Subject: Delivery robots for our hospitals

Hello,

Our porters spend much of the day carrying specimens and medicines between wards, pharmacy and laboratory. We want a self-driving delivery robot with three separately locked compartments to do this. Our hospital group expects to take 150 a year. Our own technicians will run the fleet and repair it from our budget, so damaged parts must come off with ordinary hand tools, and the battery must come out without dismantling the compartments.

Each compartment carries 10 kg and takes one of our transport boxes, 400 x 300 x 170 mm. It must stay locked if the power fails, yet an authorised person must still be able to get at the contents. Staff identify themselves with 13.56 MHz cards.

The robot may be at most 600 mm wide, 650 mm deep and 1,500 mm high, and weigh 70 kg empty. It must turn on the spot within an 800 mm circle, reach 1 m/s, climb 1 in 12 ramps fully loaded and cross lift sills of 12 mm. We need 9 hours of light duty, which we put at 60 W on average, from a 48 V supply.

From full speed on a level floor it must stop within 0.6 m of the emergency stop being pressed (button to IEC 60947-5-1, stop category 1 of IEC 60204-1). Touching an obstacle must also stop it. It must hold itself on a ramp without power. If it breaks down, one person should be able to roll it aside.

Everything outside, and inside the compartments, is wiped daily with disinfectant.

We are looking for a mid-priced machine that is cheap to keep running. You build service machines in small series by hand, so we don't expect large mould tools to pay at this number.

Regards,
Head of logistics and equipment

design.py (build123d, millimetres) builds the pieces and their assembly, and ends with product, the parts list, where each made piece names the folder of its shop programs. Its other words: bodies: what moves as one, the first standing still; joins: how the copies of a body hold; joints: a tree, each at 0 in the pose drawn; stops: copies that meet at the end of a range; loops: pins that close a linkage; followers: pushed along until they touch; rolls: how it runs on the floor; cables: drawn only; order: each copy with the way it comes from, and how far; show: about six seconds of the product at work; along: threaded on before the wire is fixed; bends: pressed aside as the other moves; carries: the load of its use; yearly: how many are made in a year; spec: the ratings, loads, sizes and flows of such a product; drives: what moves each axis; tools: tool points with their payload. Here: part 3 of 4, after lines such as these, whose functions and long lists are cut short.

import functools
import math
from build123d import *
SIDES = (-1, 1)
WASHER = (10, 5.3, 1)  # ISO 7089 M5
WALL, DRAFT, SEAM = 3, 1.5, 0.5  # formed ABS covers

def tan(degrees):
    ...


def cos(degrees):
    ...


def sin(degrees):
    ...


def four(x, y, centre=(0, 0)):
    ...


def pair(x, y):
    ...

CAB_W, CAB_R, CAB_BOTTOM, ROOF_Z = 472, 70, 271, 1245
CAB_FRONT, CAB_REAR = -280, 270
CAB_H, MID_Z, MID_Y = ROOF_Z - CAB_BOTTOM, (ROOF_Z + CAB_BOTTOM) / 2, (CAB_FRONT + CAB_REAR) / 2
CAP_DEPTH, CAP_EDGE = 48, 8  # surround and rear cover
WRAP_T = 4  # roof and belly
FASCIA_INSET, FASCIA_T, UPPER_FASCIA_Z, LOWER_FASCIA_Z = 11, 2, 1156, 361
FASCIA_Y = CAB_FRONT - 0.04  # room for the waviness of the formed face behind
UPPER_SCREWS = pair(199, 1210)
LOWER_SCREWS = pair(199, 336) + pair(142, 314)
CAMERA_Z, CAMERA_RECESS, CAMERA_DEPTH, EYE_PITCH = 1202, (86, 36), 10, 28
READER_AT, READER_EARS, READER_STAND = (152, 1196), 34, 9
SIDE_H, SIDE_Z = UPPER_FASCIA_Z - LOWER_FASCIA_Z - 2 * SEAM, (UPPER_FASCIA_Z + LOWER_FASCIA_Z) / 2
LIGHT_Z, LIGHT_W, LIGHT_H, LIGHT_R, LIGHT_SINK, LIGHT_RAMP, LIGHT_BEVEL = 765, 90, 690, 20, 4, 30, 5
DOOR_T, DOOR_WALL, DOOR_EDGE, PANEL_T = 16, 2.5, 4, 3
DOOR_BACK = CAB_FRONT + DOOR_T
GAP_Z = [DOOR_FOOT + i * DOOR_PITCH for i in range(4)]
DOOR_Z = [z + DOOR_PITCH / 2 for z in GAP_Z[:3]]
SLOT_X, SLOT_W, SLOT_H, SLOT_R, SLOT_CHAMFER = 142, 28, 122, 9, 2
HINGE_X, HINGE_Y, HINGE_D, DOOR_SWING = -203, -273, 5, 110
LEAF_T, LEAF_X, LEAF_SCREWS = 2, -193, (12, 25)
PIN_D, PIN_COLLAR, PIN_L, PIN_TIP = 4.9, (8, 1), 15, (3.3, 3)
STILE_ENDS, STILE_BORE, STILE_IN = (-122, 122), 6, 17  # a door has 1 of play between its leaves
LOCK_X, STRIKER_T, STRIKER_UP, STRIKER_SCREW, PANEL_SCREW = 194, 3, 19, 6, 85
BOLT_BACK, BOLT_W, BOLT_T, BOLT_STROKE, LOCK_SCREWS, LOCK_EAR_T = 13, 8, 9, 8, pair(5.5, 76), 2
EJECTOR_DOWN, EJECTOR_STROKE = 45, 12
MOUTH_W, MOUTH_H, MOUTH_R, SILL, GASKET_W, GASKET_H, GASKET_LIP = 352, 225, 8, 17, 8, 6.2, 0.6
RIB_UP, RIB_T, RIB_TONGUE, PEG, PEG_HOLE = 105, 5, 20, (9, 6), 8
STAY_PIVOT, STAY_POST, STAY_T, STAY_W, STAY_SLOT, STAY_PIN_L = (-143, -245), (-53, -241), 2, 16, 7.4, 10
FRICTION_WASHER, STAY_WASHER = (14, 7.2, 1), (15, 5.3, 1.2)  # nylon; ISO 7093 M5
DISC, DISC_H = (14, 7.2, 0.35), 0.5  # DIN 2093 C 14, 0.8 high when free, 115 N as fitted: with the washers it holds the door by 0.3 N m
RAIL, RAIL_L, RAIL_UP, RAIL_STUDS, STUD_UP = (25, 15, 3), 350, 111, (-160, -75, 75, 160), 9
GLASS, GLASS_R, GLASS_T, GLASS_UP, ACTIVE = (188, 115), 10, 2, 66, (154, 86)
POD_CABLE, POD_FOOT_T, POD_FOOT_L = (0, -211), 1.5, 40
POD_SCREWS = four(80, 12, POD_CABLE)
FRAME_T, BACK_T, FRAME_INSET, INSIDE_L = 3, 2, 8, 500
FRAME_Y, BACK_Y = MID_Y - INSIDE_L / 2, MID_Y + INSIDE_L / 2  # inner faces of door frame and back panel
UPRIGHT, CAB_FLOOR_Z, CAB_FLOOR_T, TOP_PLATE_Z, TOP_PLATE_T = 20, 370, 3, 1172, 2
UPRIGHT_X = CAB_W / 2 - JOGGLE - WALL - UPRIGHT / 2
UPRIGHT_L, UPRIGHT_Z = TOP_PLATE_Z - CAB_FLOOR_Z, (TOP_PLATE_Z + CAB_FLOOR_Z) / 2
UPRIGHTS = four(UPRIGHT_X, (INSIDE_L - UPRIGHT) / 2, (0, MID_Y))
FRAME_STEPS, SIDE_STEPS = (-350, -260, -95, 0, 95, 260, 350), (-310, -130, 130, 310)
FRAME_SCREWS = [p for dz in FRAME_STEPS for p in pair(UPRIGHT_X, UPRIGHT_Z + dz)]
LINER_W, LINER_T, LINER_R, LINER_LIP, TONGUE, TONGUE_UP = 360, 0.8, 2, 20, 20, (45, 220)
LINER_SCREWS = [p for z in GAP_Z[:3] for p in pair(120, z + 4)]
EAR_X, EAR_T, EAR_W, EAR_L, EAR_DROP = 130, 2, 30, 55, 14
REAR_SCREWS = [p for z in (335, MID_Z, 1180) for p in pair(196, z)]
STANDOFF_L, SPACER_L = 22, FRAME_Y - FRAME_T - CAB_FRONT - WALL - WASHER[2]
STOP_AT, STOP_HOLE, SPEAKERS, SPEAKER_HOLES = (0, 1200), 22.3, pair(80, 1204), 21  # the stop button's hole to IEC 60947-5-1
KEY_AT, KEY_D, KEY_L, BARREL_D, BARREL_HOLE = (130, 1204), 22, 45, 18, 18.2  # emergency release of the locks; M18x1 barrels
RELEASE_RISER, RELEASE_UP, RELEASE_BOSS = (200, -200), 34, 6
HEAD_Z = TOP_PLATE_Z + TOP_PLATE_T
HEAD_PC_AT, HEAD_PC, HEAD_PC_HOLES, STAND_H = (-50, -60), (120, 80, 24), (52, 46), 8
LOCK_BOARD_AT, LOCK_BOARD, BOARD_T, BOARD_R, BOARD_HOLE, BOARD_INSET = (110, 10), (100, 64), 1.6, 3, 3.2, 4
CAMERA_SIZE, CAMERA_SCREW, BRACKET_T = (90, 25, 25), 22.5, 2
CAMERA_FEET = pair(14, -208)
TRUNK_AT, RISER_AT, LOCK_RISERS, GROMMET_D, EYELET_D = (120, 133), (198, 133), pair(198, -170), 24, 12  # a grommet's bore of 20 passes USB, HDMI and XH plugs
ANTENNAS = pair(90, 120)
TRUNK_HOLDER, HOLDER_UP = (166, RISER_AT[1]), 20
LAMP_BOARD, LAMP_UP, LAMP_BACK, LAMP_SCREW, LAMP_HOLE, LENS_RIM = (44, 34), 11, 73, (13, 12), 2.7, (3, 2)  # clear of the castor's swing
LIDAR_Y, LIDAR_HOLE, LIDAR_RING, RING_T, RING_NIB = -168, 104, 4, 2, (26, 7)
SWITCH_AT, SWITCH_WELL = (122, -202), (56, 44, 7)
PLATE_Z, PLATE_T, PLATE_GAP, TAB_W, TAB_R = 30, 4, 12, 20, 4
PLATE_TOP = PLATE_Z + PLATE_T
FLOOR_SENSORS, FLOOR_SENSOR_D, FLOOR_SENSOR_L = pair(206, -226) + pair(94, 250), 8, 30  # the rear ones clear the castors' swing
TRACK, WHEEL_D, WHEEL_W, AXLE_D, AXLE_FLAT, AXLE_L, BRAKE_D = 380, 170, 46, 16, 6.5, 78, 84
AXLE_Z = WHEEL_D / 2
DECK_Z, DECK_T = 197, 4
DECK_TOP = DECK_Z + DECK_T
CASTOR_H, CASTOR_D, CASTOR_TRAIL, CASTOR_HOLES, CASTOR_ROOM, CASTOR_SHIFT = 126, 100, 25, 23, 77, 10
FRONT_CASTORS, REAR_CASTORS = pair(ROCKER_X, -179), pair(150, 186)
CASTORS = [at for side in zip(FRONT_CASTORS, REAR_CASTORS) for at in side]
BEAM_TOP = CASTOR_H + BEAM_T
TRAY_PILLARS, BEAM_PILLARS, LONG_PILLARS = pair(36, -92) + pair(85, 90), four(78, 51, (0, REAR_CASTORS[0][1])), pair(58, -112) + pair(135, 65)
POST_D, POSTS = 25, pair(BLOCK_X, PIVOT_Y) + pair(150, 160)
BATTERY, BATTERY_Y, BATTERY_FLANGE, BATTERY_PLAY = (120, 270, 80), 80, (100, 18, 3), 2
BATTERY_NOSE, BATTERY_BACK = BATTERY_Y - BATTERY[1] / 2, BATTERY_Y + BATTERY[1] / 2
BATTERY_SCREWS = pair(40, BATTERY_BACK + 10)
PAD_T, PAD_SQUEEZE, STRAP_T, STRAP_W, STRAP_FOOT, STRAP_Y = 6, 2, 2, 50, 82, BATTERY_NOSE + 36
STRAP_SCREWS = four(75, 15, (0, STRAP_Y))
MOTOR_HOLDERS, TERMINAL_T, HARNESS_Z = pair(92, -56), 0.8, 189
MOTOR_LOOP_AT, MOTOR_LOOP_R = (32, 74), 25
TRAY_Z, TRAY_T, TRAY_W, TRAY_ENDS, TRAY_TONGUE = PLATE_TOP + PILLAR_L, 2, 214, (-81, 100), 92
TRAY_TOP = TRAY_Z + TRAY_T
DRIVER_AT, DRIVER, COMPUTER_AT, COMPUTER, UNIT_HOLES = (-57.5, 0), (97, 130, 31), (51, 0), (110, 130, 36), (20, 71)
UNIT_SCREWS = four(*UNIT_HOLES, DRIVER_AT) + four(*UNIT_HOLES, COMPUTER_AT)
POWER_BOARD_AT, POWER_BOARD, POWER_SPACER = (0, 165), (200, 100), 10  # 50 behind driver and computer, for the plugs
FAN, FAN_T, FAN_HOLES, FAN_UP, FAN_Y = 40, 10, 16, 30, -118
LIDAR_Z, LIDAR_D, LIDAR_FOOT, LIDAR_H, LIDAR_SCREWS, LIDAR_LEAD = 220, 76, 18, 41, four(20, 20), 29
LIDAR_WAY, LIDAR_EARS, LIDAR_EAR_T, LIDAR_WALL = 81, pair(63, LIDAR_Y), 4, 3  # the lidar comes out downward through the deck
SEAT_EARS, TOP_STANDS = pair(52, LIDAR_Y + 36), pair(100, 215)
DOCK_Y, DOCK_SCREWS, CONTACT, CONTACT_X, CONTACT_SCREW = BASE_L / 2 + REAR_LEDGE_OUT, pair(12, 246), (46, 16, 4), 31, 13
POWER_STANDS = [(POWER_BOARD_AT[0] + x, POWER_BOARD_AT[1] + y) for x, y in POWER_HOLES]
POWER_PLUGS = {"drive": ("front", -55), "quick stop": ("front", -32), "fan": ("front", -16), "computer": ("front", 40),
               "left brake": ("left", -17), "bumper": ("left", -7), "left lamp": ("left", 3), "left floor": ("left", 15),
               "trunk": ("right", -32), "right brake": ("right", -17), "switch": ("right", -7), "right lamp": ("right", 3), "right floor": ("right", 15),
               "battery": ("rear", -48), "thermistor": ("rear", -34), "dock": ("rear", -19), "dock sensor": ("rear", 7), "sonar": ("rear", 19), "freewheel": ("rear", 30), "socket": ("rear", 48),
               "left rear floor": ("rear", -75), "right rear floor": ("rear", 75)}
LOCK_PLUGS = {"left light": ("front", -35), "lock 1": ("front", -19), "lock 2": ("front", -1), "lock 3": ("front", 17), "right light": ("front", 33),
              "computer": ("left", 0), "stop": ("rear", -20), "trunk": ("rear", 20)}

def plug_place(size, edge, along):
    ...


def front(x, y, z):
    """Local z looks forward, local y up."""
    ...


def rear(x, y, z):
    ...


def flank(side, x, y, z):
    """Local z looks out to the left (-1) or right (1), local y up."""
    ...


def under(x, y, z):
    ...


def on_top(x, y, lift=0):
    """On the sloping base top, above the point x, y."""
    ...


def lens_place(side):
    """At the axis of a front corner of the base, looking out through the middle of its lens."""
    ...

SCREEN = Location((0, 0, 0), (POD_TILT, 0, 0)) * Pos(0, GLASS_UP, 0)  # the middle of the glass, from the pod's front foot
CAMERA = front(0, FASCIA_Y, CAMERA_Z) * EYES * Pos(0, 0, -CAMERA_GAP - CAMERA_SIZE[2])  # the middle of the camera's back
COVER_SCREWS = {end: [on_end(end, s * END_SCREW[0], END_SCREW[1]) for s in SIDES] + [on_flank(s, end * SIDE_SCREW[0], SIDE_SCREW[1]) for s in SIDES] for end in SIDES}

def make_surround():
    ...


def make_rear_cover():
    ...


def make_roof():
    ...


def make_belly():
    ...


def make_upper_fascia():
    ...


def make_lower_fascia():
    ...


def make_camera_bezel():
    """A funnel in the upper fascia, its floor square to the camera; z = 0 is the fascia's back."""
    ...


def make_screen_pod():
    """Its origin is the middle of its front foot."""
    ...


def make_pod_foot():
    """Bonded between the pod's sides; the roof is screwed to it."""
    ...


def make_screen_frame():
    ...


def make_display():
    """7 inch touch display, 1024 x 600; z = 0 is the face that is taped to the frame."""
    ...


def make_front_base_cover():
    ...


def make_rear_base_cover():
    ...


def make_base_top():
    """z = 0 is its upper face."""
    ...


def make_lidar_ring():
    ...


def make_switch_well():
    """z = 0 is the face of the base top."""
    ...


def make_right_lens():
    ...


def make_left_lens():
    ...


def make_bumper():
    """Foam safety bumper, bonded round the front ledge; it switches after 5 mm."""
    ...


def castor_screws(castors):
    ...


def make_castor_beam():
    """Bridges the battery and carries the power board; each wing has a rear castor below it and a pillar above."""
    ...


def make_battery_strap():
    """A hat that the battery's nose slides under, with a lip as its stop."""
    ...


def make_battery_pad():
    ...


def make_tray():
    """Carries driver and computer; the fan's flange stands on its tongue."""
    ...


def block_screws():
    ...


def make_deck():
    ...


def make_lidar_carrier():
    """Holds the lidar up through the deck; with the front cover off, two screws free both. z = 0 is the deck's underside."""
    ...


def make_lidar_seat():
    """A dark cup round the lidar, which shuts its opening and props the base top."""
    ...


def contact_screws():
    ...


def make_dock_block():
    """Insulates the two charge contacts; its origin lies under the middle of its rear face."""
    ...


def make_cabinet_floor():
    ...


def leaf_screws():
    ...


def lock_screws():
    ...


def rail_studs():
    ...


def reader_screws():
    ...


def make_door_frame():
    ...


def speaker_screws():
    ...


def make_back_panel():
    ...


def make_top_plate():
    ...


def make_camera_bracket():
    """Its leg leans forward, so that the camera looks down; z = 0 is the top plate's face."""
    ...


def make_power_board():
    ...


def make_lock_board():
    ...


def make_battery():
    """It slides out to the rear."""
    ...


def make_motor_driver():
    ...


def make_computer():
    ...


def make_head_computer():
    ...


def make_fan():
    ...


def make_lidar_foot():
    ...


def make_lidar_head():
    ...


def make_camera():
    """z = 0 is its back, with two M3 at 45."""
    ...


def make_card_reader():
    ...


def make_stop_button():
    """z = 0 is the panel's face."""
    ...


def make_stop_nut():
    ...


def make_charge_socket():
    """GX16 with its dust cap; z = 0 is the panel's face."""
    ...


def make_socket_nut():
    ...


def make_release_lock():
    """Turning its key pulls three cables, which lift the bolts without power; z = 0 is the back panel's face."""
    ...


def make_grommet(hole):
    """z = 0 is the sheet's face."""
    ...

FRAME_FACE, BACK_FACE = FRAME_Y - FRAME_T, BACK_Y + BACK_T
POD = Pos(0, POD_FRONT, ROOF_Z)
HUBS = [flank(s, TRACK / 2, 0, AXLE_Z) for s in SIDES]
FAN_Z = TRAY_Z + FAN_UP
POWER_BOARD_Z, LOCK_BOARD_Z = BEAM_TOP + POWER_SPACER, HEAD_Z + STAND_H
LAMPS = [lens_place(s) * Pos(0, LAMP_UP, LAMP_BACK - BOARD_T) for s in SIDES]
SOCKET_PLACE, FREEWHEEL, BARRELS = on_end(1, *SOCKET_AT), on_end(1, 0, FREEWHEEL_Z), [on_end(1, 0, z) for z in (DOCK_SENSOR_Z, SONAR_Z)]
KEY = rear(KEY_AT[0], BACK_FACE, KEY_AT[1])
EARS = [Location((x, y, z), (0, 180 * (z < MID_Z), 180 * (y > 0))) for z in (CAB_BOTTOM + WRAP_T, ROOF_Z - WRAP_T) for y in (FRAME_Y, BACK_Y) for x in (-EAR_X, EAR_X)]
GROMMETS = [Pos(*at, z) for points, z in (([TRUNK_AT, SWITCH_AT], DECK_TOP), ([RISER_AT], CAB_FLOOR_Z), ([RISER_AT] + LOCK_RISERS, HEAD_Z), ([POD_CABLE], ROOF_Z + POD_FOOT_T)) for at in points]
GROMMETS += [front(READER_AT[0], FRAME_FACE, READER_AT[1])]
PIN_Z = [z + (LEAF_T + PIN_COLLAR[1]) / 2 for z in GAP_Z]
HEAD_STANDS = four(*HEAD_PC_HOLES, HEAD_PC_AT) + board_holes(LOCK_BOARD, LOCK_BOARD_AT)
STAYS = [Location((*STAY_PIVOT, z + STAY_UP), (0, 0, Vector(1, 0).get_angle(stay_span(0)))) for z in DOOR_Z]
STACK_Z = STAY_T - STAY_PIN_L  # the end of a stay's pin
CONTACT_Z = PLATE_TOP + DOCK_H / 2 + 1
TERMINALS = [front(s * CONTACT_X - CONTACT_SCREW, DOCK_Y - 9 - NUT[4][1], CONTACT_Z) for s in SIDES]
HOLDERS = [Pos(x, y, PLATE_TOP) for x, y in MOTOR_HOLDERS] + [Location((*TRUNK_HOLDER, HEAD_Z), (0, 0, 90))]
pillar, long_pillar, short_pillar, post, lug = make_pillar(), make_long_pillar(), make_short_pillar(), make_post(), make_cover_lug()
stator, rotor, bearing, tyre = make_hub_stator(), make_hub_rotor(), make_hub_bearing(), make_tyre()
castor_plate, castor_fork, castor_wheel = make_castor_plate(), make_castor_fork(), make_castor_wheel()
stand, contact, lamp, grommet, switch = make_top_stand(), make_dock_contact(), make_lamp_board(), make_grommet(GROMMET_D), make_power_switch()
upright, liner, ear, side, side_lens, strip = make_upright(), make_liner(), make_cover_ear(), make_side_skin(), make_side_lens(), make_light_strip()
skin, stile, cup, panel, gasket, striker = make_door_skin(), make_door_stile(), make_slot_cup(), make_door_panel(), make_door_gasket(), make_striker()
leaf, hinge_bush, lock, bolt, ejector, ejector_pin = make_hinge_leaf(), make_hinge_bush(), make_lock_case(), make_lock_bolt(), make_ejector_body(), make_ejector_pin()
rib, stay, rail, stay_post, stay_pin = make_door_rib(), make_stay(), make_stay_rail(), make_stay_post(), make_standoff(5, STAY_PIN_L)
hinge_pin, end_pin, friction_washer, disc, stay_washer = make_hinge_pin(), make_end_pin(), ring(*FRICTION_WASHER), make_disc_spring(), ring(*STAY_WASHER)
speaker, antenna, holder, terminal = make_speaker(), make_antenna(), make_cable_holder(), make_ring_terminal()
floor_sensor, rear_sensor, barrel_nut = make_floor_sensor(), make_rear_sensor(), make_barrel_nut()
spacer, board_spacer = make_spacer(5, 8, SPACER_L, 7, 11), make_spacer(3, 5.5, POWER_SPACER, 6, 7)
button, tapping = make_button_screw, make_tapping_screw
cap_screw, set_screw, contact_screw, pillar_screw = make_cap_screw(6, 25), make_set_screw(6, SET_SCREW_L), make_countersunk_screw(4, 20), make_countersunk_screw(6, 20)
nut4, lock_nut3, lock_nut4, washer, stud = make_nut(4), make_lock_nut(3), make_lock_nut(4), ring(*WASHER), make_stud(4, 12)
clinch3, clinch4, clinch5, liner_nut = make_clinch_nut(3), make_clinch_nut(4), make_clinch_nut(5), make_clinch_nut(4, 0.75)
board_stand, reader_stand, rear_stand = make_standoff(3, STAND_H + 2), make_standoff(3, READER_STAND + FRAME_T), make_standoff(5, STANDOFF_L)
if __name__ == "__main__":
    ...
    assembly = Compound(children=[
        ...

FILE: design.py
        *[hub * Pos(0, 0, z) * bearing for hub in HUBS for z in (-20, 10)],  # Hub bearing
        *[hub * tyre for hub in HUBS],  # Tyre
        Pos(0, 0, CASTOR_H) * make_castor_beam(),  # Castor beam-1
        *[Pos(x, y, BEAM_TOP) * button(6, 20) for x, y in BEAM_PILLARS],  # Beam screw
        *[Pos(x, y, CASTOR_H) * castor_plate for x, y in CASTORS],  # Castor plate
        *[Pos(x, y, CASTOR_H) * castor_fork for x, y in CASTORS],  # Castor fork
        *[flank(1, x, y + CASTOR_TRAIL, CASTOR_D / 2) * castor_wheel for x, y in CASTORS],  # Castor wheel
        *[under(x, y, CASTOR_H - 3) * button(6, 12) for x, y in castor_screws(CASTORS)],  # Castor screw
        *[Pos(x, y, PLATE_TOP) * pillar for x, y in TRAY_PILLARS + BEAM_PILLARS],  # Pillar
        *[Pos(x, y, PLATE_TOP) * long_pillar for x, y in LONG_PILLARS],  # Long pillar
        *[Pos(x, y, BEAM_TOP) * short_pillar for x, y in REAR_CASTORS],  # Short pillar
        *[under(x, y, CASTOR_H) * pillar_screw for x, y in REAR_CASTORS],  # Pillar screw
        *[under(x, y, PLATE_Z) * button(6, 16) for x, y in TRAY_PILLARS + BEAM_PILLARS + LONG_PILLARS],  # Foot screw
        *[Pos(x, y, z) * button(6, 16) for points, z in ((TRAY_PILLARS, TRAY_TOP), (block_screws() + LONG_PILLARS + REAR_CASTORS, DECK_TOP)) for x, y in points],  # Deck screw
        Pos(0, BATTERY_Y, PLATE_TOP) * make_battery(),  # Battery-1
        *[Pos(x, y, PLATE_TOP + BATTERY_FLANGE[2]) * button(4, 8) for x, y in BATTERY_SCREWS],  # Battery screw
        Pos(0, STRAP_Y, PLATE_TOP + BATTERY[2] - PAD_SQUEEZE) * make_battery_pad(),  # Battery pad-1
        Pos(0, STRAP_Y, PLATE_TOP) * make_battery_strap(),  # Battery strap-1
        *[Pos(x, y, PLATE_TOP + STRAP_T) * button(4, 6) for x, y in STRAP_SCREWS],  # Strap screw
        Pos(0, 0, TRAY_Z) * make_tray(),  # Tray-1
        *[under(x, y, TRAY_Z) * clinch4 for x, y in UNIT_SCREWS],  # Tray nut
        Pos(*DRIVER_AT, TRAY_TOP) * make_motor_driver(),  # Motor driver-1

        Pos(*COMPUTER_AT, TRAY_TOP) * make_computer(),  # Computer-1
        *[Pos(x, y, TRAY_TOP + 2) * button(4, 8) for x, y in UNIT_SCREWS],  # Unit screw
        *[Pos(x, y, TOP_PLATE_Z) * board_stand for x, y in HEAD_STANDS],  # Board standoff
        *[Pos(x, y, BEAM_TOP) * board_spacer for x, y in POWER_STANDS],  # Board spacer
        Pos(*POWER_BOARD_AT, POWER_BOARD_Z) * make_power_board(),  # Power board-1
        *[Pos(x, y, z) * button(3, 6) for points, z in ((POWER_STANDS, POWER_BOARD_Z + BOARD_T), (HEAD_STANDS[:4], LOCK_BOARD_Z + 2), (HEAD_STANDS[4:], LOCK_BOARD_Z + BOARD_T)) for x, y in points],  # Board screw
        rear(0, FAN_Y + TRAY_T / 2, FAN_Z) * make_fan(),  # Fan-1
        *[front(x, FAN_Y - TRAY_T / 2, z) * button(3, 16) for x, z in four(FAN_HOLES, FAN_HOLES, (0, FAN_Z))],  # Fan screw
        *[rear(x, FAN_Y + TRAY_T / 2 + FAN_T, z) * lock_nut3 for x, z in four(FAN_HOLES, FAN_HOLES, (0, FAN_Z))],  # Fan nut
        Pos(0, DOCK_Y, PLATE_TOP) * make_dock_block(),  # Dock block-1
        *[rear(s * CONTACT_X, DOCK_Y - 2, CONTACT_Z) * contact for s in SIDES],  # Dock contact
        *[rear(x, DOCK_Y - 2 + CONTACT[2], PLATE_TOP + z) * contact_screw for x, z in contact_screws()],  # Contact screw
        *[front(x, DOCK_Y - 9, PLATE_TOP + z) * nut4 for x, z in contact_screws()],  # Contact nut
        *[place * terminal for place in TERMINALS],  # Ring terminal
        *[place * Pos(0, 0, TERMINAL_T) * lock_nut4 for place in TERMINALS],  # Terminal nut
        *[Pos(x, y, PLATE_TOP + 6) * button(4, 10) for x, y in DOCK_SCREWS],  # Dock screw
        Pos(0, 0, DECK_Z) * make_deck(),  # Deck-1
        *[Pos(x, y, DECK_TOP) * post for x, y in POSTS],  # Post
        *[place(x, y, z) * button(8, 20) for place, z in ((under, DECK_Z), (Pos, CAB_FLOOR_Z)) for x, y in POSTS],  # Post screw
        *[place * grommet for place in GROMMETS],  # Grommet
        Pos(*RELEASE_RISER, HEAD_Z) * make_grommet(EYELET_D),  # Small grommet-1
        *[place * holder for place in HOLDERS],  # Cable holder
        Pos(0, LIDAR_Y, DECK_TOP) * make_lidar_seat(),  # Lidar seat-1
        Pos(0, LIDAR_Y, LIDAR_Z) * make_lidar_foot(),  # Lidar foot-1
        Pos(0, LIDAR_Y, LIDAR_Z) * make_lidar_head(),  # Lidar head-1
        Pos(0, LIDAR_Y, DECK_Z) * make_lidar_carrier(),  # Lidar carrier-1
        *[under(x, y + LIDAR_Y, LIDAR_Z - LIDAR_WALL) * button(3, 8) for x, y in LIDAR_SCREWS],  # Lidar screw
        *[Pos(x, y, DECK_TOP) * clinch4 for x, y in LIDAR_EARS],  # Deck nut
        *[under(x, y, DECK_Z - LIDAR_EAR_T) * button(4, 12) for x, y in LIDAR_EARS],  # Carrier screw
        *[Pos(x, y, DECK_TOP) * stand for x, y in TOP_STANDS],  # Top stand
        *[under(x, y, DECK_Z) * tapping(3.5, 13) for x, y in SEAT_EARS + TOP_STANDS],  # Stand screw
        on_top(0, 0) * make_base_top(),  # Base top-1
        *[on_top(x, y) * tapping(3.5, 13) for x, y in SEAT_EARS + TOP_STANDS],  # Top screw
        on_top(0, LIDAR_Y) * make_lidar_ring(),  # Lidar ring-1
        on_top(*SWITCH_AT) * make_switch_well(),  # Switch well-1
        on_top(*SWITCH_AT, -SWITCH_WELL[2]) * switch,  # Power switch-1
        Pos(0, 0, 0) * make_front_base_cover(),  # Front base cover-1
        Pos(0, 0, 0) * make_rear_base_cover(),  # Rear base cover-1
        *[place * button(3, 8) for end in SIDES for place in COVER_SCREWS[end]],  # Cover screw
        lens_place(-1) * make_left_lens(),  # Left lens-1
        lens_place(1) * make_right_lens(),  # Right lens-1
        *[place * lamp for place in LAMPS],  # Lamp board
        *[place * under(x, y, 0) * tapping(2.2, 6.5) for place in LAMPS for x, y in pair(*LAMP_SCREW)],  # Lamp screw
        Pos(0, 0, 0) * make_bumper(),  # Bumper-1
        SOCKET_PLACE * make_charge_socket(),  # Charge socket-1
        SOCKET_PLACE * under(0, 0, -WALL) * make_socket_nut(),  # Socket nut-1
        BARRELS[0] * rear_sensor,  # Dock sensor-1
        BARRELS[1] * rear_sensor,  # Sonar-1
        *[place * under(0, 0, -wall) * barrel_nut for place, wall in zip(BARRELS + [KEY], (WALL, WALL, BACK_T))],  # Barrel nut
        FREEWHEEL * switch,  # Freewheel switch-1
        Pos(0, MID_Y, CAB_FLOOR_Z) * make_cabinet_floor(),  # Cabinet floor-1
        *[Location((x, y, UPRIGHT_Z), (180 * (y > 0), 180 * (x > 0), 0)) * upright for x, y in UPRIGHTS],  # Upright
        *[place(x, y, z) * button(6, 16) for place, z in ((under, CAB_FLOOR_Z - CAB_FLOOR_T), (Pos, HEAD_Z)) for x, y in UPRIGHTS],  # Upright screw
        front(0, FRAME_Y, MID_Z) * make_door_frame(),  # Door frame-1
        rear(0, BACK_Y, MID_Z) * make_back_panel(),  # Back panel-1
        *[place(x, y, z) * button(4, 10) for place, y in ((front, FRAME_FACE), (rear, BACK_FACE)) for x, z in FRAME_SCREWS],  # Frame screw
        *[Pos(0, MID_Y, z + SILL) * liner for z in GAP_Z[:3]],  # Liner
        *[place(x, y, z) * liner_nut for x, z in LINER_SCREWS for place, y in ((rear, FRAME_Y + LINER_T), (front, BACK_Y - LINER_T))],  # Liner nut
        *[place(x, y, z) * button(4, 6) for place, y in ((front, FRAME_FACE), (rear, BACK_FACE)) for x, z in LINER_SCREWS],  # Liner screw
        Pos(0, MID_Y, TOP_PLATE_Z) * make_top_plate(),  # Top plate-1
        Pos(*HEAD_PC_AT, LOCK_BOARD_Z) * make_head_computer(),  # Head computer-1
        Pos(*LOCK_BOARD_AT, LOCK_BOARD_Z) * make_lock_board(),  # Lock board-1
        Pos(0, 0, HEAD_Z) * make_camera_bracket(),  # Camera bracket-1
        CAMERA * make_camera(),  # Camera-1
        *[CAMERA * under(x, y, -BRACKET_T) * button(3, 6) for x, y in pair(CAMERA_SCREW, 0)],  # Camera screw
        *[under(x, y, TOP_PLATE_Z) * clinch4 for x, y in CAMERA_FEET],  # Bracket nut
        *[Pos(x, y, HEAD_Z + 2) * button(4, 6) for x, y in CAMERA_FEET],  # Bracket screw
        *[front(x, FRAME_Y, z) * reader_stand for x, z in reader_screws()],  # Reader standoff
        front(READER_AT[0], FRAME_FACE - READER_STAND, READER_AT[1]) * make_card_reader(),  # Card reader-1
        *[front(x, FRAME_FACE - READER_STAND - 2, z) * button(3, 6) for x, z in reader_screws()],  # Reader screw
        *[rear(x, BACK_FACE, z) * speaker for x, z in SPEAKERS],  # Speaker
        *[front(x, BACK_Y, z) * clinch3 for x, z in speaker_screws()],  # Speaker nut
        *[rear(x, BACK_FACE + 2, z) * button(3, 6) for x, z in speaker_screws()],  # Speaker screw
        *[flank(s, LINER_W / 2 + LINER_T, MID_Y, LIGHT_Z) * strip for s in SIDES],  # Light strip
        *[Pos(HINGE_X, HINGE_Y, z) * leaf for z in GAP_Z],  # Hinge leaf
        *[rear(x, FRAME_Y, z) * clinch4 for x, z in leaf_screws()],  # Leaf nut
        *[front(x, FRAME_FACE - LEAF_T, z) * button(4, 8) for x, z in leaf_screws()],  # Leaf screw
        *[Pos(HINGE_X, HINGE_Y, z) * hinge_pin for z in PIN_Z[1:3]],  # Hinge pin
        *[place(HINGE_X, HINGE_Y, z) * end_pin for place, z in zip((Pos, under), PIN_Z[::3])],  # End pin
        *[Pos(LOCK_X, FRAME_Y, z + STRIKER_UP) * lock for z in DOOR_Z],  # Lock case
        *[Pos(LOCK_X, FRAME_Y, z + STRIKER_UP) * bolt for z in DOOR_Z],  # Lock bolt
        *[front(x, FRAME_FACE, z) * clinch3 for x, z in lock_screws()],  # Frame nut
        *[rear(x, FRAME_Y + LOCK_EAR_T, z) * button(3, 8) for x, z in lock_screws()],  # Lock screw
        *[front(LOCK_X, FRAME_FACE, z - EJECTOR_DOWN) * ejector for z in DOOR_Z],  # Ejector body
        *[front(LOCK_X, FRAME_FACE, z - EJECTOR_DOWN) * ejector_pin for z in DOOR_Z],  # Ejector pin
        *[rear(x, FRAME_FACE, z) * stud for x, z in rail_studs()],  # Rail stud
        *[Pos(0, FRAME_Y, z + RAIL_UP) * rail for z in DOOR_Z],  # Stay rail
        *[rear(x, FRAME_Y + RAIL[2], z) * lock_nut4 for x, z in rail_studs()],  # Rail nut
        *[Pos(*STAY_POST, z + RAIL_UP + RAIL[2]) * clinch5 for z in DOOR_Z],  # Post nut
        *[under(*STAY_POST, z + RAIL_UP) * stay_post for z in DOOR_Z],  # Stay post
        *[front(0, DOOR_BACK, z) * skin for z in DOOR_Z],  # Door skin
        *[Location((-s * HINGE_X, HINGE_Y, z), (0, 180 * (s > 0), 0)) * stile for z in DOOR_Z for s in SIDES],  # Door stile
        *[place(HINGE_X, HINGE_Y, z + end) * hinge_bush for z in DOOR_Z for place, end in zip((under, Pos), STILE_ENDS)],  # Hinge bush
        *[Pos(0, DOOR_BACK, z + RIB_UP) * rib for z in DOOR_Z],  # Door rib
        *[front(SLOT_X, DOOR_BACK - PANEL_T, z) * cup for z in DOOR_Z],  # Slot cup
        *[front(0, DOOR_BACK, z) * panel for z in DOOR_Z],  # Door panel
        *[rear(x, DOOR_BACK, dz) * button(4, 10) for z in DOOR_Z for x, dz in four(LOCK_X, PANEL_SCREW, (0, z))],  # Panel screw
        *[Pos(LOCK_X, DOOR_BACK, z + STRIKER_UP) * striker for z in DOOR_Z],  # Striker
        *[rear(LOCK_X, DOOR_BACK + STRIKER_T, z + s * STRIKER_SCREW) * button(4, 12) for z in DOOR_Z for s in SIDES],  # Striker screw
        *[rear(0, DOOR_BACK, z + SILL + MOUTH_H / 2) * gasket for z in GAP_Z[:3]],  # Door gasket
        *[place * stay for place in STAYS],  # Stay
        *[place * under(0, 0, STAY_T) * stay_pin for place in STAYS],  # Stay pin
        *[place * under(0, 0, z) * friction_washer for place in STAYS for z in (0, -FRICTION_WASHER[2] - RIB_T)],  # Friction washer
        *[place * way(0, 0, STACK_Z + up) * disc for place in STAYS for way, up in ((under, 2 * DISC_H), (Pos, 0))],  # Disc spring
        *[place * under(0, 0, STACK_Z) * stay_washer for place in STAYS],  # Stay washer
        *[place * under(0, 0, STACK_Z - STAY_WASHER[2]) * button(5, 8) for place in STAYS],  # Stay screw
        under(0, MID_Y, CAB_BOTTOM) * make_belly(),  # Belly-1
        Pos(0, MID_Y, ROOF_Z) * make_roof(),  # Roof-1
        *[place * ear for place in EARS],  # Cover ear
        *[place * front(0, -(FRAME_T if place.position.Y < 0 else BACK_T), -EAR_DROP) * button(4, 8) for place in EARS],  # Ear screw
        *[place * rear(0, EAR_T, -EAR_DROP) * clinch4 for place in EARS],  # Ear nut
        *[under(x, y, ROOF_Z - WRAP_T) * antenna for x, y in ANTENNAS],  # Antenna
        POD * make_screen_pod(),  # Screen pod-1
        POD * SCREEN * Pos(0, 0, -GLASS_T) * make_screen_frame(),  # Screen frame-1
        POD * SCREEN * Pos(0, 0, -GLASS_T) * make_display(),  # Display-1
        Pos(*POD_CABLE, ROOF_Z) * make_pod_foot(),  # Pod foot-1
        *[Pos(x, y, ROOF_Z + POD_FOOT_T) * clinch4 for x, y in POD_SCREWS],  # Pod nut
        *[under(x, y, ROOF_Z - WRAP_T) * button(4, 8) for x, y in POD_SCREWS],  # Pod screw
        *[flank(s, UPRIGHT_X + UPRIGHT / 2, MID_Y, SIDE_Z) * side for s in SIDES],  # Side skin
        *[flank(s, CAB_W / 2 - LIGHT_SINK, MID_Y, LIGHT_Z) * side_lens for s in SIDES],  # Side lens
        *[flank(math.copysign(1, x), UPRIGHT_X + UPRIGHT / 2 + WALL, y, UPRIGHT_Z + dz) * button(4, 10) for x, y in UPRIGHTS for dz in SIDE_STEPS],  # Side screw
        *[rear(x, FRAME_Y, z) * clinch5 for x, z in UPPER_SCREWS + LOWER_SCREWS],  # Spacer nut
        *[front(x, FRAME_FACE, z) * washer for x, z in UPPER_SCREWS + LOWER_SCREWS],  # Spacer washer
        *[front(x, FRAME_FACE - WASHER[2], z) * spacer for x, z in UPPER_SCREWS + LOWER_SCREWS],  # Fascia spacer
        front(0, CAB_FRONT + CAP_DEPTH, MID_Z) * make_surround(),  # Surround-1
        front(0, FASCIA_Y, UPPER_FASCIA_Z) * make_upper_fascia(),  # Upper fascia-1
        front(0, FASCIA_Y, CAMERA_Z) * make_camera_bezel(),  # Camera bezel-1
        front(0, FASCIA_Y, LOWER_FASCIA_Z) * make_lower_fascia(),  # Lower fascia-1
        *[front(x, FASCIA_Y - FASCIA_T, z) * button(5, 12) for x, z in UPPER_SCREWS + LOWER_SCREWS],  # Fascia screw
        *[rear(x, BACK_Y, z) * rear_stand for x, z in REAR_SCREWS],  # Rear standoff
        rear(0, CAB_REAR - CAP_DEPTH, MID_Z) * make_rear_cover(),  # Rear cover-1
        *[rear(x, CAB_REAR, z) * button(5, 12) for x, z in REAR_SCREWS],  # Rear screw
        rear(STOP_AT[0], BACK_FACE, STOP_AT[1]) * make_stop_button(),  # Stop button-1
        front(STOP_AT[0], BACK_Y, STOP_AT[1]) * make_stop_nut(),  # Stop nut-1
        KEY * make_release_lock(),  # Release lock-1
    ])


# The product

UP, DOWN, AHEAD, BEHIND, LEFT, RIGHT = [0, 0, 1], [0, 0, -1], [0, -1, 0], [0, 1, 0], [-1, 0, 0], [1, 0, 0]
HANDS = ("left", "right")
WHITE, GREY, BLUE = "#f1f2f0 plastic", "#b5b9b9 plastic", "#2a52b0 plastic"


def made(name, material, finish):
    return {name: {"folder": name.lower().replace(" ", "_"), "material": material, "finish": finish}}


def bought(name, what, finish, material, grams, *threads, **more):
    return {name: {"bought": what, "finish": finish, "material": material, "grams": grams, **({"threads": list(threads)} if threads else {}), **more}}


def standard(size, *names, **more):
    return {name: {"bought": size, **more} for name in names}


def thread(male, d, pitch, start, end):
    return {"male": male, "d": d, "pitch": pitch, "from": list(start), "to": list(end)}


def copies(name, count, index=0):
    """The copies of a piece in its run of that number."""
    return [f"{name}-{index * count + i + 1}" for i in range(count)]


def put(names, way=None, travel=40, **more):
    return {"put": [names] if isinstance(names, str) else names, **({"from": way, "travel": travel} if way else {}), **more}


def group(name, way, travel, *steps, **more):
    return [{"group": name, "steps": list(steps)}, put("@" + name, way, travel, **more)]


def out_of(place, sign=1):
    return [round(v, 4) for v in Plane(place).z_dir * sign]


def joint(name, kind, on, at, axis, **more):
    return {"name": name, "type": kind, "on": on, "moves": name, "at": list(at), "axis": axis, **more}


def cable(d, colour, *corners):
    """A cable through the corners, which it rounds at three and a half diameters."""
    points = [Vector(p) for p in corners]
    ways = [(b - a).normalized() for a, b in zip(points, points[1:])]
    marks = [(points[0], ways[0])]
    for corner, w0, w1 in zip(points[1:], ways, ways[1:]):
        back = 3.5 * d * tan(w0.get_angle(w1) / 2)
        marks += [(corner - w0 * back, w0), (corner + w1 * back, w1)]
    marks.append((points[-1], ways[-1]))
    return {"d": d, "finish": colour + " rubber", "through": [["chassis", [round(v, 1) for v in p], [round(v, 3) for v in w]] for p, w in marks]}


def plug(size, centre, z, place, aside=0):
    """Where a cable enters its plug, inside the board's edge."""
    x, y = plug_place((size[0] - 16, size[1] - 16), place[0], place[1] + aside)
    return centre[0] + x, centre[1] + y, z


LOW_RUN, HEAD_RUN = POWER_BOARD_Z + BOARD_T + 4, LOCK_BOARD_Z + BOARD_T + 4
POWER = {name: plug(POWER_BOARD, POWER_BOARD_AT, LOW_RUN, place) for name, place in POWER_PLUGS.items()}
LOCKS = {name: plug(LOCK_BOARD, LOCK_BOARD_AT, HEAD_RUN, place) for name, place in LOCK_PLUGS.items()}
UNIT_FRONT, UNIT_BACK, FAN_LANE = DRIVER_AT[1] - DRIVER[1] / 2, DRIVER_AT[1] + DRIVER[1] / 2, DRIVER_AT[0] + DRIVER[0] / 2 + 2.5
HEAD_PC_FRONT, HEAD_PC_BACK, HEAD_PORT = HEAD_PC_AT[1] - HEAD_PC[1] / 2, HEAD_PC_AT[1] + HEAD_PC[1] / 2, LOCK_BOARD_Z + 14


def harness(name, x, *start):
    """From the front, under the deck's edge and over the wheel, to its plug at the side of the power board."""
    end = POWER[name]
    return cable(3, "black", *start, (x, end[1] - 34, HARNESS_Z), (math.copysign(122, x), end[1], LOW_RUN), end)


def lamp_lead(i):
    x, (pad, behind) = SIDES[i] * 200, ((LAMPS[i] * Pos(0, LAMP_SCREW[1] - 1, z)).position for z in (0, -13))
    return harness(HANDS[i] + " lamp", x, pad, behind, (behind.X, behind.Y, HARNESS_Z), (x, -170, HARNESS_Z))


def floor_lead(i):
    x, y = FLOOR_SENSORS[i]
    return harness(HANDS[i] + " floor", x, (x, y, PLATE_Z + FLOOR_SENSOR_L), (x, y, HARNESS_Z))


def rear_floor_lead(i):
    """It rises behind the castor beam."""
    (x, y), end = FLOOR_SENSORS[i + 2], POWER[HANDS[i] + " rear floor"]
    return cable(3, "black", (x, y, PLATE_Z + FLOOR_SENSOR_L), (x, y, LOW_RUN), (end[0], y - 20, LOW_RUN), end)


def rear_lead(name, d, colour, place, depth):
    start, end = (place * Pos(0, 0, -depth)).position, POWER[name]
    return cable(d, colour, start, (start.X, BATTERY_BACK + 13, start.Z), (end[0], BATTERY_BACK + 13, LOW_RUN), end)


def motor_lead(i):
    """It rolls in a loop behind the axle, and runs forward under it to its holder on the floor plate."""
    s, (x, y), z, body = SIDES[i], MOTOR_HOLDERS[i], PLATE_TOP + HOLDER_UP, HANDS[i] + " suspension"
    lead = cable(6, "black", (x, y + 4, z), (x, -88, z), (x, -88, 148), *([(x, UNIT_FRONT, 148)], [(-55, -88, 148), (-55, UNIT_FRONT, 148)])[i])
    places = [Location((x, *MOTOR_LOOP_AT), (turn, 0, 0)) * Pos(0, -MOTOR_LOOP_R, 0) for turn in (-60, -180, -270)]
    loop = [[on, [round(v, 1) for v in place.position], out_of(place)] for on, place in zip((body, body, "chassis"), places)]
    return {**lead, "through": [[body, [s * (TRACK / 2 - AXLE_L), 0, AXLE_Z], [-s, 0, 0]], *loop, *lead["through"]]}


def brake_lead(i):
    """It flexes behind the brake."""
    x, end = SIDES[i] * (TRACK / 2 - 35), POWER[HANDS[i] + " brake"]
    lead = cable(3, "red", (x, 96, 125), (x, 96, LOW_RUN), (x, end[1], LOW_RUN), end)
    return {**lead, "through": [[HANDS[i] + " suspension", [x, BRAKE_D / 2, AXLE_Z], BEHIND], *lead["through"]]}


def lock_lead(i):
    z, end = DOOR_Z[i] + STRIKER_UP + 50, LOCKS[f"lock {i + 1}"]
    x, y = LOCK_RISERS[1][0] - 4, LOCK_RISERS[1][1] + 4 * (1 - i)
    return cable(3, "red", (x, FRAME_Y + 26, z), (x, y, z), (x, y, HEAD_RUN + 12 - 4 * i), (end[0], -70 - 12 * i, HEAD_RUN + 12 - 4 * i), (end[0], -45, HEAD_RUN), end)


def release_cable(i):
    z, (x, y), end = DOOR_Z[i] + STRIKER_UP + RELEASE_UP, RELEASE_RISER, (KEY * Pos(4 * (i - 1), 0, -KEY_L)).position
    dx, dy = 1.8 * sin(120 * i), 1.8 * cos(120 * i)
    return cable(3, "grey", (x, FRAME_Y + 26 + RELEASE_BOSS, z), (x + dx, y + dy, z), (x + dx, y + dy, 1210 + 3 * i), (end.X + 50, 60, 1208), (end.X, 160, end.Z), end)


def light_lead(i):
    s, end = SIDES[i], LOCKS[HANDS[i] + " light"]
    x, (rx, ry) = s * (LINER_W / 2 + LINER_T + 2), LOCK_RISERS[i]
    return cable(2.5, "white", (x, MID_Y, LIGHT_Z + LIGHT_H / 2 - 15), (x, MID_Y, 1120), (rx + s * 3, ry, 1135), (rx + s * 3, ry, HEAD_RUN), (end[0], (-150, -50)[i], HEAD_RUN), end)


def castor(n):
    return [put([f"Castor {part}-{n}" for part in ("plate", "fork", "wheel")], DOWN), put(copies("Castor screw", 4, n - 1), DOWN)]


def rocker_pieces(i):
    n = i + 1
    return [f"Wheel carrier-{n}", f"Axle cap-{n}", f"Hub stator-{n}", f"Castor arm-{n}", f"Castor plate-{2 * n - 1}",
            *copies("Pivot bush", 2, i), *copies("Axle screw", 4, i), *copies("Arm screw", 4, i), *copies("Castor screw", 4, 2 * i)]


def rocker(i):
    n, way = i + 1, (LEFT, RIGHT)[i]
    hub = [f"Hub stator-{n}", f"Hub rotor-{n}", f"Tyre-{n}", *copies("Hub bearing", 2, i)]
    return [put(f"Pivot clip-{n}", (BEHIND, AHEAD)[i], 25),
            *group(HANDS[i] + " rocker", way, 70, put(f"Wheel carrier-{n}"), put(f"Pivot bush-{2 * n - 1}", LEFT), put(f"Pivot bush-{2 * n}", RIGHT),
                   put(f"Castor arm-{n}", DOWN), put(copies("Arm screw", 4, i), DOWN), *castor(2 * n - 1)),
            put(f"Pivot block-{n}", way), put(f"Pivot screw-{n}", DOWN), put(hub, DOWN, 60), put(f"Axle cap-{n}", DOWN, 60), put(copies("Axle screw", 4, i), DOWN)]


def door_pieces(i):
    n = i + 1
    return [f"Door skin-{n}", *copies("Door stile", 2, i), *copies("Hinge bush", 2, i), f"Door rib-{n}", f"Slot cup-{n}", f"Door panel-{n}", *copies("Panel screw", 4, i), f"Striker-{n}", *copies("Striker screw", 2, i), f"Door gasket-{n}"]


def leaf(i):
    return [put(f"Hinge leaf-{i + 1}", AHEAD), put(copies("Leaf screw", 2, i), AHEAD), put(("End pin-1", "Hinge pin-1", "Hinge pin-2", "End pin-2")[i], UP, 20)]


def door(i):
    """It is lowered, open, on the pin below it, and shut; the next leaf and pin then hold its top."""
    n = i + 1
    steps = group(f"door {n} unit", None, 0, put(f"Door skin-{n}"), *group(f"door {n} frame", BEHIND, 50, put(f"Door rib-{n}"), put(f"Door stile-{2 * n - 1}", LEFT), put(f"Door stile-{2 * n}", RIGHT)),
                  put(f"Hinge bush-{2 * n - 1}", DOWN), put(f"Hinge bush-{2 * n}", UP), put(f"Slot cup-{n}", BEHIND),
                  put(f"Door panel-{n}", BEHIND), put(copies("Panel screw", 4, i), BEHIND), put(f"Striker-{n}", BEHIND), put(copies("Striker screw", 2, i), BEHIND), put(f"Door gasket-{n}", BEHIND),
                  *group(f"stay {n} unit", UP, 30, put(f"Stay-{n}"), put(f"Stay pin-{n}", UP), put(f"Friction washer-{2 * n - 1}", DOWN)),
                  *[put(name, DOWN) for name in (f"Friction washer-{2 * n}", *copies("Disc spring", 2, i), f"Stay washer-{n}", f"Stay screw-{n}")],
                  turn={"at": [HINGE_X, HINGE_Y, DOOR_Z[i]], "axis": DOWN, "angle": 90}, path=[[0, 0, PIN_L + 2], [0, -60, 0]])
    return steps + leaf(n)


def liner_unit(i, way=None, **more):
    nuts = copies("Liner nut", 4, i)
    return group(f"liner {i + 1}", way, INSIDE_L + 20, put(f"Liner-{i + 1}"), put(nuts[::2], BEHIND), put(nuts[1::2], AHEAD), **more)


def ears(i):
    nuts = copies("Ear nut", 4, i)
    return [put(copies("Cover ear", 4, i), (UP, DOWN)[i]), put(nuts[:2], BEHIND), put(nuts[2:], AHEAD)]


def corner_lamp(i):
    way = out_of(LAMPS[i], -1)
    return [put(f"{HANDS[i].title()} lens-1", way), put(f"Lamp board-{i + 1}", way), put(copies("Lamp screw", 2, i), way)]


HUB_MOTOR = "6.5 inch hub motor 48 V 150 W with Hall sensors, 1024 line encoder and spring-applied brake 6 N m, 48 V 8 W"
CASTOR = "plate castor 100 mm, polyurethane wheel, ball-race swivel, 60 kg"
LIDAR = "360 degree lidar with brushless motor, 5 V 2.5 W, 20 m"
LOCK = "solenoid cabinet lock 12 V 1.2 A for pulses, sprung bolt 8 mm, with door switch and cable release"
EJECTOR = "spring plunger M8x1, stroke 12 mm, 5 N"
STOP = "emergency stop button 22 mm, two NC contacts, 24 V 3 A"
SOCKET = "GX16 three-pin charge socket 60 V 5 A with dust cap"
BARREL_THREAD = thread(True, BARREL_D, 1, (0, 0, 0), (0, 0, -16))
NORMAL, REARWARD, INWARD = out_of(on_top(0, 0)), out_of(FREEWHEEL), out_of(FREEWHEEL, -1)

product = {
    "name": "Hospital delivery robot with three locked compartments",
    "yearly": 150,
    "pieces": {
        **made("Floor plate", "mild steel S235", "black paint"), **made("Bumper hoop", "mild steel S235", "black paint"), **made("Cover lug", "mild steel S235", "black paint"),
        **made("Pillar", "aluminium 6061-T6", "aluminium"), **made("Long pillar", "aluminium 6061-T6", "aluminium"), **made("Short pillar", "aluminium 6061-T6", "aluminium"),
        **made("Post", "aluminium 6061-T6", "aluminium"), **made("Castor beam", "aluminium 6061-T6", "aluminium"), **made("Castor arm", "aluminium 6061-T6", "aluminium"),

        **made("Wheel carrier", "aluminium 6061-T6", "aluminium"), **made("Axle cap", "structural steel S355", "zinc steel"), **made("Buffer", "rubber PU", "black rubber"),
        **made("Pivot shaft", "hardened shaft steel", "steel"), **made("Pivot block", "aluminium 6061-T6", "aluminium"), **made("Pivot bush", "acetal (POM)", "white plastic"),
        **made("Battery strap", "steel DC01", "zinc steel"), **made("Battery pad", "foam", "black rubber"), **made("Tray", "aluminium 5052-H32", "aluminium"), **made("Deck", "aluminium 5052-H32", "aluminium"),
        **made("Lidar seat", "PA12", "black plastic"), **made("Lidar carrier", "PA12", "black plastic"),
        **made("Top stand", "PA12", "black plastic"), **made("Dock block", "PA12", "black plastic"), **made("Dock contact", "brass C260", "nickel"),
        **made("Front base cover", "ABS", WHITE), **made("Rear base cover", "ABS", WHITE), **made("Base top", "ABS", WHITE), **made("Lidar ring", "ABS", WHITE), **made("Switch well", "PA12", "#4a4c4e plastic"),
        **made("Left lens", "resin", "#141478 plastic"), **made("Right lens", "resin", "#141478 plastic"),
        **made("Cabinet floor", "mild steel S235", "grey paint"), **made("Upright", "aluminium 6063-T6", "aluminium"), **made("Door frame", "aluminium 5052-H32", "aluminium"),
        **made("Back panel", "aluminium 5052-H32", "aluminium"), **made("Top plate", "aluminium 5052-H32", "aluminium"), **made("Liner", "stainless steel 304", "stainless steel"),
        **made("Camera bracket", "aluminium 5052-H32", "aluminium"), **made("Hinge leaf", "structural steel S355", "zinc steel"),
        **made("Hinge pin", "stainless steel 303", "stainless steel"), **made("End pin", "stainless steel 303", "stainless steel"),
        **made("Door skin", "ABS", WHITE), **made("Door panel", "ABS", WHITE), **made("Door stile", "aluminium 6063-T6", "aluminium"), **made("Hinge bush", "acetal (POM)", "white plastic"),
        **made("Slot cup", "PC", BLUE), **made("Striker", "structural steel S355", "zinc steel"),
        **made("Door rib", "aluminium 6061-T6", "aluminium"), **made("Stay", "steel DC01", "zinc steel"), **made("Stay rail", "aluminium 6063-T6", "aluminium"),
        **made("Surround", "ABS", WHITE), **made("Rear cover", "ABS", WHITE), **made("Roof", "ABS", WHITE), **made("Belly", "ABS", WHITE), **made("Side skin", "ABS", WHITE),
        **made("Side lens", "acrylic", BLUE), **made("Cover ear", "aluminium 5052-H32", "aluminium"), **made("Upper fascia", "ABS", GREY), **made("Lower fascia", "ABS", GREY),
        **made("Camera bezel", "PA12", "#b5b9b9 paint"), **made("Screen pod", "ABS", WHITE), **made("Pod foot", "aluminium 5052-H32", "aluminium"), **made("Screen frame", "acrylic", "black plastic"),
        **made("Power board", "FR4", "green"), **made("Lock board", "FR4", "green"), **made("Lamp board", "FR4", "green"),
        **bought("Hub stator", HUB_MOTOR, "copper", "steel", 1750), **bought("Hub rotor", HUB_MOTOR, "aluminium", "aluminium", 1050),
        **bought("Hub bearing", HUB_MOTOR, "steel", "steel", 39), **bought("Tyre", HUB_MOTOR, "black rubber", "rubber", 480),
        **bought("Castor plate", CASTOR, "zinc steel", "steel", 140), **bought("Castor fork", CASTOR, "zinc steel", "steel", 150), **bought("Castor wheel", CASTOR, "grey plastic", "polyurethane", 210),
        **bought("Battery", "lithium battery pack 48 V 15 Ah 20 A with protection, thermistor, socket and mounting flange", "#2b4a78 plastic", "ABS", 5600),
        **bought("Motor driver", "dual hub motor driver 48 V 2 x 10 A, CAN, with quick-stop input", "black paint", "aluminium", 450),
        **bought("Computer", "navigation computer 12 V 25 W with inertial sensor, CAN, USB, Ethernet and 3.3 V serial port", "dark grey paint", "aluminium", 700),
        **bought("Head computer", "display computer 12 V 8 W with Wi-Fi, 4G and audio amplifier", "dark grey paint", "aluminium", 260),
        **bought("Fan", "fan 40 x 10, 12 V 1 W", "black plastic", "PBT", 16),
        **bought("Lidar foot", LIDAR, "black plastic", "ABS", 110, *[thread(False, 3, 0.5, (x, y, 0), (x, y, 8.5)) for x, y in LIDAR_SCREWS]), **bought("Lidar head", LIDAR, "black plastic", "ABS", 80),
        **bought("Lock case", LOCK, "zinc steel", "steel", 120), **bought("Lock bolt", LOCK, "steel", "steel", 15),
        **bought("Ejector body", EJECTOR, "stainless steel", "stainless steel", 9, thread(True, 8, 1, (0, 0, 0), (0, 0, -34))), **bought("Ejector pin", EJECTOR, "stainless steel", "stainless steel", 3),
        **bought("Camera", "depth camera 90 x 25 x 25, USB 5 V 3 W", "black paint", "aluminium", 75, *[thread(False, 3, 0.5, (x, y, 0), (x, y, 6)) for x, y in pair(CAMERA_SCREW, 0)]),
        **bought("Card reader", "card reader 13.56 MHz, USB 5 V 0.5 W", "black plastic", "ABS", 25), **bought("Speaker", "speaker 50 mm 8 ohm 3 W", "black paint", "steel", 55),
        **bought("Display", "7 inch touch display 1024 x 600, 5 V 3 W", "#2c3760 plastic", "glass", 210), **bought("Antenna", "adhesive antenna 80 x 20", "black plastic", "PET", 3),
        **bought("Light strip", "LED strip 12 V 3 W, 660 long, adhesive", "white plastic", "silicone", 22),
        **bought("Bumper", "safety bumper, skinned foam cut to the ledge, with switch strip and 8k2 end resistor, 24 V", "black rubber", "foam", 170),
        **bought("Floor sensor", "diffuse light sensor M8x1 with background suppression, 12 V 0.3 W, NPN, plug M8", "stainless steel", "stainless steel", 9, thread(True, FLOOR_SENSOR_D, 1, (0, 0, 0), (0, 0, -FLOOR_SENSOR_L))),
        **bought("Sonar", "ultrasonic sensor M18x1, 12 V 0.4 W, 2 m, NPN", "black plastic", "PBT", 14, BARREL_THREAD),
        **bought("Dock sensor", "infrared beacon receiver M18x1, 12 V 0.2 W, NPN", "black plastic", "PBT", 12, BARREL_THREAD),
        **bought("Release lock", "key lock M18x1 that pulls three release cables", "nickel", "zinc", 70, thread(True, BARREL_D, 1, (0, 0, 0), (0, 0, -12))),
        **bought("Barrel nut", "panel nut M18x1", "nickel", "brass", 7, thread(False, BARREL_D, 1, (0, 0, 0), (0, 0, 4))),
        **bought("Door gasket", "self-adhesive silicone lip seal 8 x 7", "grey rubber", "silicone", 18, flexible=True),
        **bought("Friction washer", "nylon washer 14 x 7.2 x 1", "white plastic", "PA6", 0.1), **bought("Stay washer", "large washer ISO 7093 M5", "stainless steel", "stainless steel", 1.5),
        **bought("Disc spring", "disc spring DIN 2093 C 14", "blackened steel", "spring steel", 0.3),
        **bought("Board spacer", "hexagon spacer M3 x 10, male and female", "nickel", "brass", 2, thread(True, 3, 0.5, (0, 0, 0), (0, 0, -6)), thread(False, 3, 0.5, (0, 0, POWER_SPACER), (0, 0, POWER_SPACER - 7))),
        **bought("Stop button", STOP, "#c0281e plastic", "PC", 45, thread(True, 22, 1, (0, 0, 0), (0, 0, -16))), **bought("Stop nut", "panel nut M22x1", "black plastic", "PA6", 3, thread(False, 22, 1, (0, 0, 0), (0, 0, 6))),
        **bought("Charge socket", SOCKET, "nickel", "zinc", 14, thread(True, 16, 1, (0, 0, 0), (0, 0, -13))), **bought("Socket nut", "panel nut M16x1", "nickel", "brass", 3, thread(False, 16, 1, (0, 0, 0), (0, 0, 3))),
        **bought("Grommet", "cable bushing for a 24 mm hole", "black rubber", "rubber EPDM", 2), **bought("Small grommet", "cable bushing for a 12 mm hole", "black rubber", "rubber EPDM", 1),
        **bought("Fascia spacer", "hexagon spacer M5 x 18, male and female", "nickel", "brass", 8, thread(True, 5, 0.8, (0, 0, 0), (0, 0, -7)), thread(False, 5, 0.8, (0, 0, SPACER_L), (0, 0, SPACER_L - 11))),
        **bought("Stay post", "shoulder screw DIN 923 M5 x 3", "stainless steel", "stainless steel", 4, thread(True, 5, 0.8, (0, 0, 0), (0, 0, -7))),
        **bought("Liner nut", "self-clinching nut M4 for 0.8 mm stainless sheet", "stainless steel", "stainless steel", 0.7, thread(False, 4, 0.7, (0, 0, 2), (0, 0, -0.75))),
        **bought("Cable holder", "adhesive cable standoff, 20 high", "white plastic", "PA6", 2), **bought("Ring terminal", "ring terminal DIN 46234 4-1", "tin", "copper", 0.7),
        **standard("SWITCH rocker", "Power switch", "Freewheel switch"), **standard("DIN6799 12", "Pivot clip"), **standard("ISO4026 M6x8", "Pivot screw"),
        **standard("ISO7380 M3x6", "Board screw", "Camera screw", "Reader screw", "Speaker screw"), **standard("ISO7380 M3x8", "Cover screw", "Lock screw", "Lidar screw"), **standard("ISO7380 M3x16", "Fan screw"),
        **standard("ISO7380 M4x6", "Bracket screw", "Strap screw", "Liner screw"), **standard("ISO7380 M4x8", "Unit screw", "Leaf screw", "Pod screw", "Ear screw", "Battery screw"),
        **standard("ISO7380 M4x10", "Dock screw", "Panel screw", "Frame screw", "Side screw"),
        **standard("ISO7380 M4x12", "Striker screw", "Carrier screw"), **standard("ISO7380 M5x8", "Stay screw"), **standard("ISO7380 M5x12", "Fascia screw", "Rear screw", finish="#55585a paint"),
        **standard("ISO7380 M6x12", "Castor screw"), **standard("ISO7380 M6x20", "Beam screw", "Arm screw"),
        **standard("ISO7380 M6x16", "Foot screw", "Deck screw", "Upright screw"), **standard("ISO7380 M8x20", "Post screw"),
        **standard("ISO4762 M6x25", "Axle screw"), **standard("ISO10642 M4x20", "Contact screw"), **standard("ISO10642 M6x20", "Pillar screw"),
        **standard("TAPPING 3.5x13", "Stand screw", "Top screw"), **standard("TAPPING 2.2x6.5", "Lamp screw"),
        **standard("ISO10511 M3", "Fan nut"), **standard("ISO4032 M4", "Contact nut"), **standard("ISO10511 M4", "Terminal nut", "Rail nut"), **standard("ISO7089 M5", "Spacer washer"),
        **standard("CLINCH M3", "Speaker nut", "Frame nut"), **standard("CLINCH M4", "Tray nut", "Deck nut", "Bracket nut", "Leaf nut", "Pod nut", "Ear nut"), **standard("CLINCH M5", "Post nut", "Spacer nut"), **standard("STUD M4x12", "Rail stud"),
        **standard("STANDOFF M3x10", "Board standoff"), **standard("STANDOFF M3x12", "Reader standoff"), **standard("STANDOFF M5x22", "Rear standoff"), **standard("STANDOFF M5x10", "Stay pin"),
    },
    "bodies": {
        "chassis": ["Floor plate-1"],
        **{f"{hand} suspension": rocker_pieces(i) for i, hand in enumerate(HANDS)},
        **{f"{hand} wheel": [f"Hub rotor-{i + 1}", f"Tyre-{i + 1}", *copies("Hub bearing", 2, i)] for i, hand in enumerate(HANDS)},
        **{f"swivel {n}": [f"Castor fork-{n}"] for n in (1, 2, 3, 4)}, **{f"castor {n}": [f"Castor wheel-{n}"] for n in (1, 2, 3, 4)},
        **{f"door {i + 1}": door_pieces(i) for i in range(3)}, **{f"bolt {n}": [f"Lock bolt-{n}"] for n in (1, 2, 3)}, **{f"ejector {n}": [f"Ejector pin-{n}"] for n in (1, 2, 3)},
        **{f"stay {n}": [f"Stay{part}-{n}" for part in ("", " pin", " washer", " screw")] + copies("Friction washer", 2, n - 1) + copies("Disc spring", 2, n - 1) for n in (1, 2, 3)},
        "lidar": ["Lidar head-1"],
    },
    "joins": [
        *[[name, "Floor plate-1", "weld"] for name in ("Bumper hoop-1", *copies("Cover lug", 2))],  # MIG fillets of 3, from inside
        *[[bush, f"Wheel carrier-{i + 1}", "press"] for i in (0, 1) for bush in copies("Pivot bush", 2, i)], *[[name, "Deck-1", "glue"] for name in copies("Buffer", 4)],
        ["Battery pad-1", "Battery strap-1", "glue"],
        # Nuts, studs and standoffs clinch themselves: the sheet flows into an undercut, which isn't drawn
        *[[name, "Tray-1", "press"] for name in copies("Tray nut", 8)], *[[name, "Deck-1", "press"] for name in copies("Deck nut", 2)],
        *[[name, "Top plate-1", "press"] for name in copies("Bracket nut", 2) + copies("Board standoff", 8)],
        *[[name, "Door frame-1", "press"] for name in copies("Leaf nut", 8) + copies("Frame nut", 6) + copies("Reader standoff", 2) + copies("Spacer nut", 6) + copies("Rail stud", 12)],
        *[[name, "Back panel-1", "press"] for name in copies("Speaker nut", 4) + copies("Rear standoff", 6)],
        *[[name, f"Liner-{i + 1}", "press"] for i in range(3) for name in copies("Liner nut", 4, i)], *[[f"Ear nut-{n + 1}", f"Cover ear-{n + 1}", "press"] for n in range(8)],
        *[[f"Post nut-{n}", f"Stay rail-{n}", "press"] for n in (1, 2, 3)], *[[f"Stay pin-{n}", f"Stay-{n}", "press"] for n in (1, 2, 3)],
        *[[name, sheet, "glue"] for name, sheet in zip(copies("Cable holder", 3), ("Floor plate-1", "Floor plate-1", "Top plate-1"))],
        # The grommets are pushed in, and held by a barb under the sheet
        *[[name, sheet, "press"] for name, sheet in zip(copies("Grommet", 8), ("Deck-1", "Deck-1", "Cabinet floor-1", *["Top plate-1"] * 3, "Pod foot-1", "Door frame-1"))],
        ["Small grommet-1", "Top plate-1", "press"],
        ["Lidar ring-1", "Base top-1", "glue"], ["Switch well-1", "Base top-1", "glue"], ["Power switch-1", "Switch well-1", "snap"], ["Freewheel switch-1", "Rear base cover-1", "snap"],
        *[[name, "Front base cover-1", "glue"] for name in ("Left lens-1", "Right lens-1", "Bumper-1")],
        *[[name, "Belly-1", "glue"] for name in copies("Cover ear", 4)], *[[name, "Roof-1", "glue"] for name in copies("Cover ear", 4, 1) + copies("Antenna", 2)],
        *[[name, "Pod foot-1", "press"] for name in copies("Pod nut", 4)], ["Pod foot-1", "Screen pod-1", "glue"],
        ["Display-1", "Screen frame-1", "glue"], ["Screen frame-1", "Screen pod-1", "glue"], ["Camera bezel-1", "Upper fascia-1", "glue"],
        *[[f"Side lens-{n}", f"Side skin-{n}", "glue"] for n in (1, 2)], *[[f"Light strip-{n}", liner, "glue"] for n in (1, 2) for liner in copies("Liner", 3)],
        *[[name, f"Door skin-{i + 1}", "glue"] for i in range(3) for name in copies("Door stile", 2, i) + [f"Door rib-{i + 1}", f"Slot cup-{i + 1}"]],
        *[[name, f"Door stile-{2 * i + 1}", "press"] for i in range(3) for name in copies("Hinge bush", 2, i)],
        *[[f"Door gasket-{n}", f"Door panel-{n}", "glue"] for n in (1, 2, 3)],
        *[[pin, f"Hinge leaf-{n}", "rests"] for n, pin in enumerate(("End pin-1", "Hinge pin-1", "Hinge pin-2", "End pin-2"), 1)],  # a door or the surround over each keeps it in
    ],
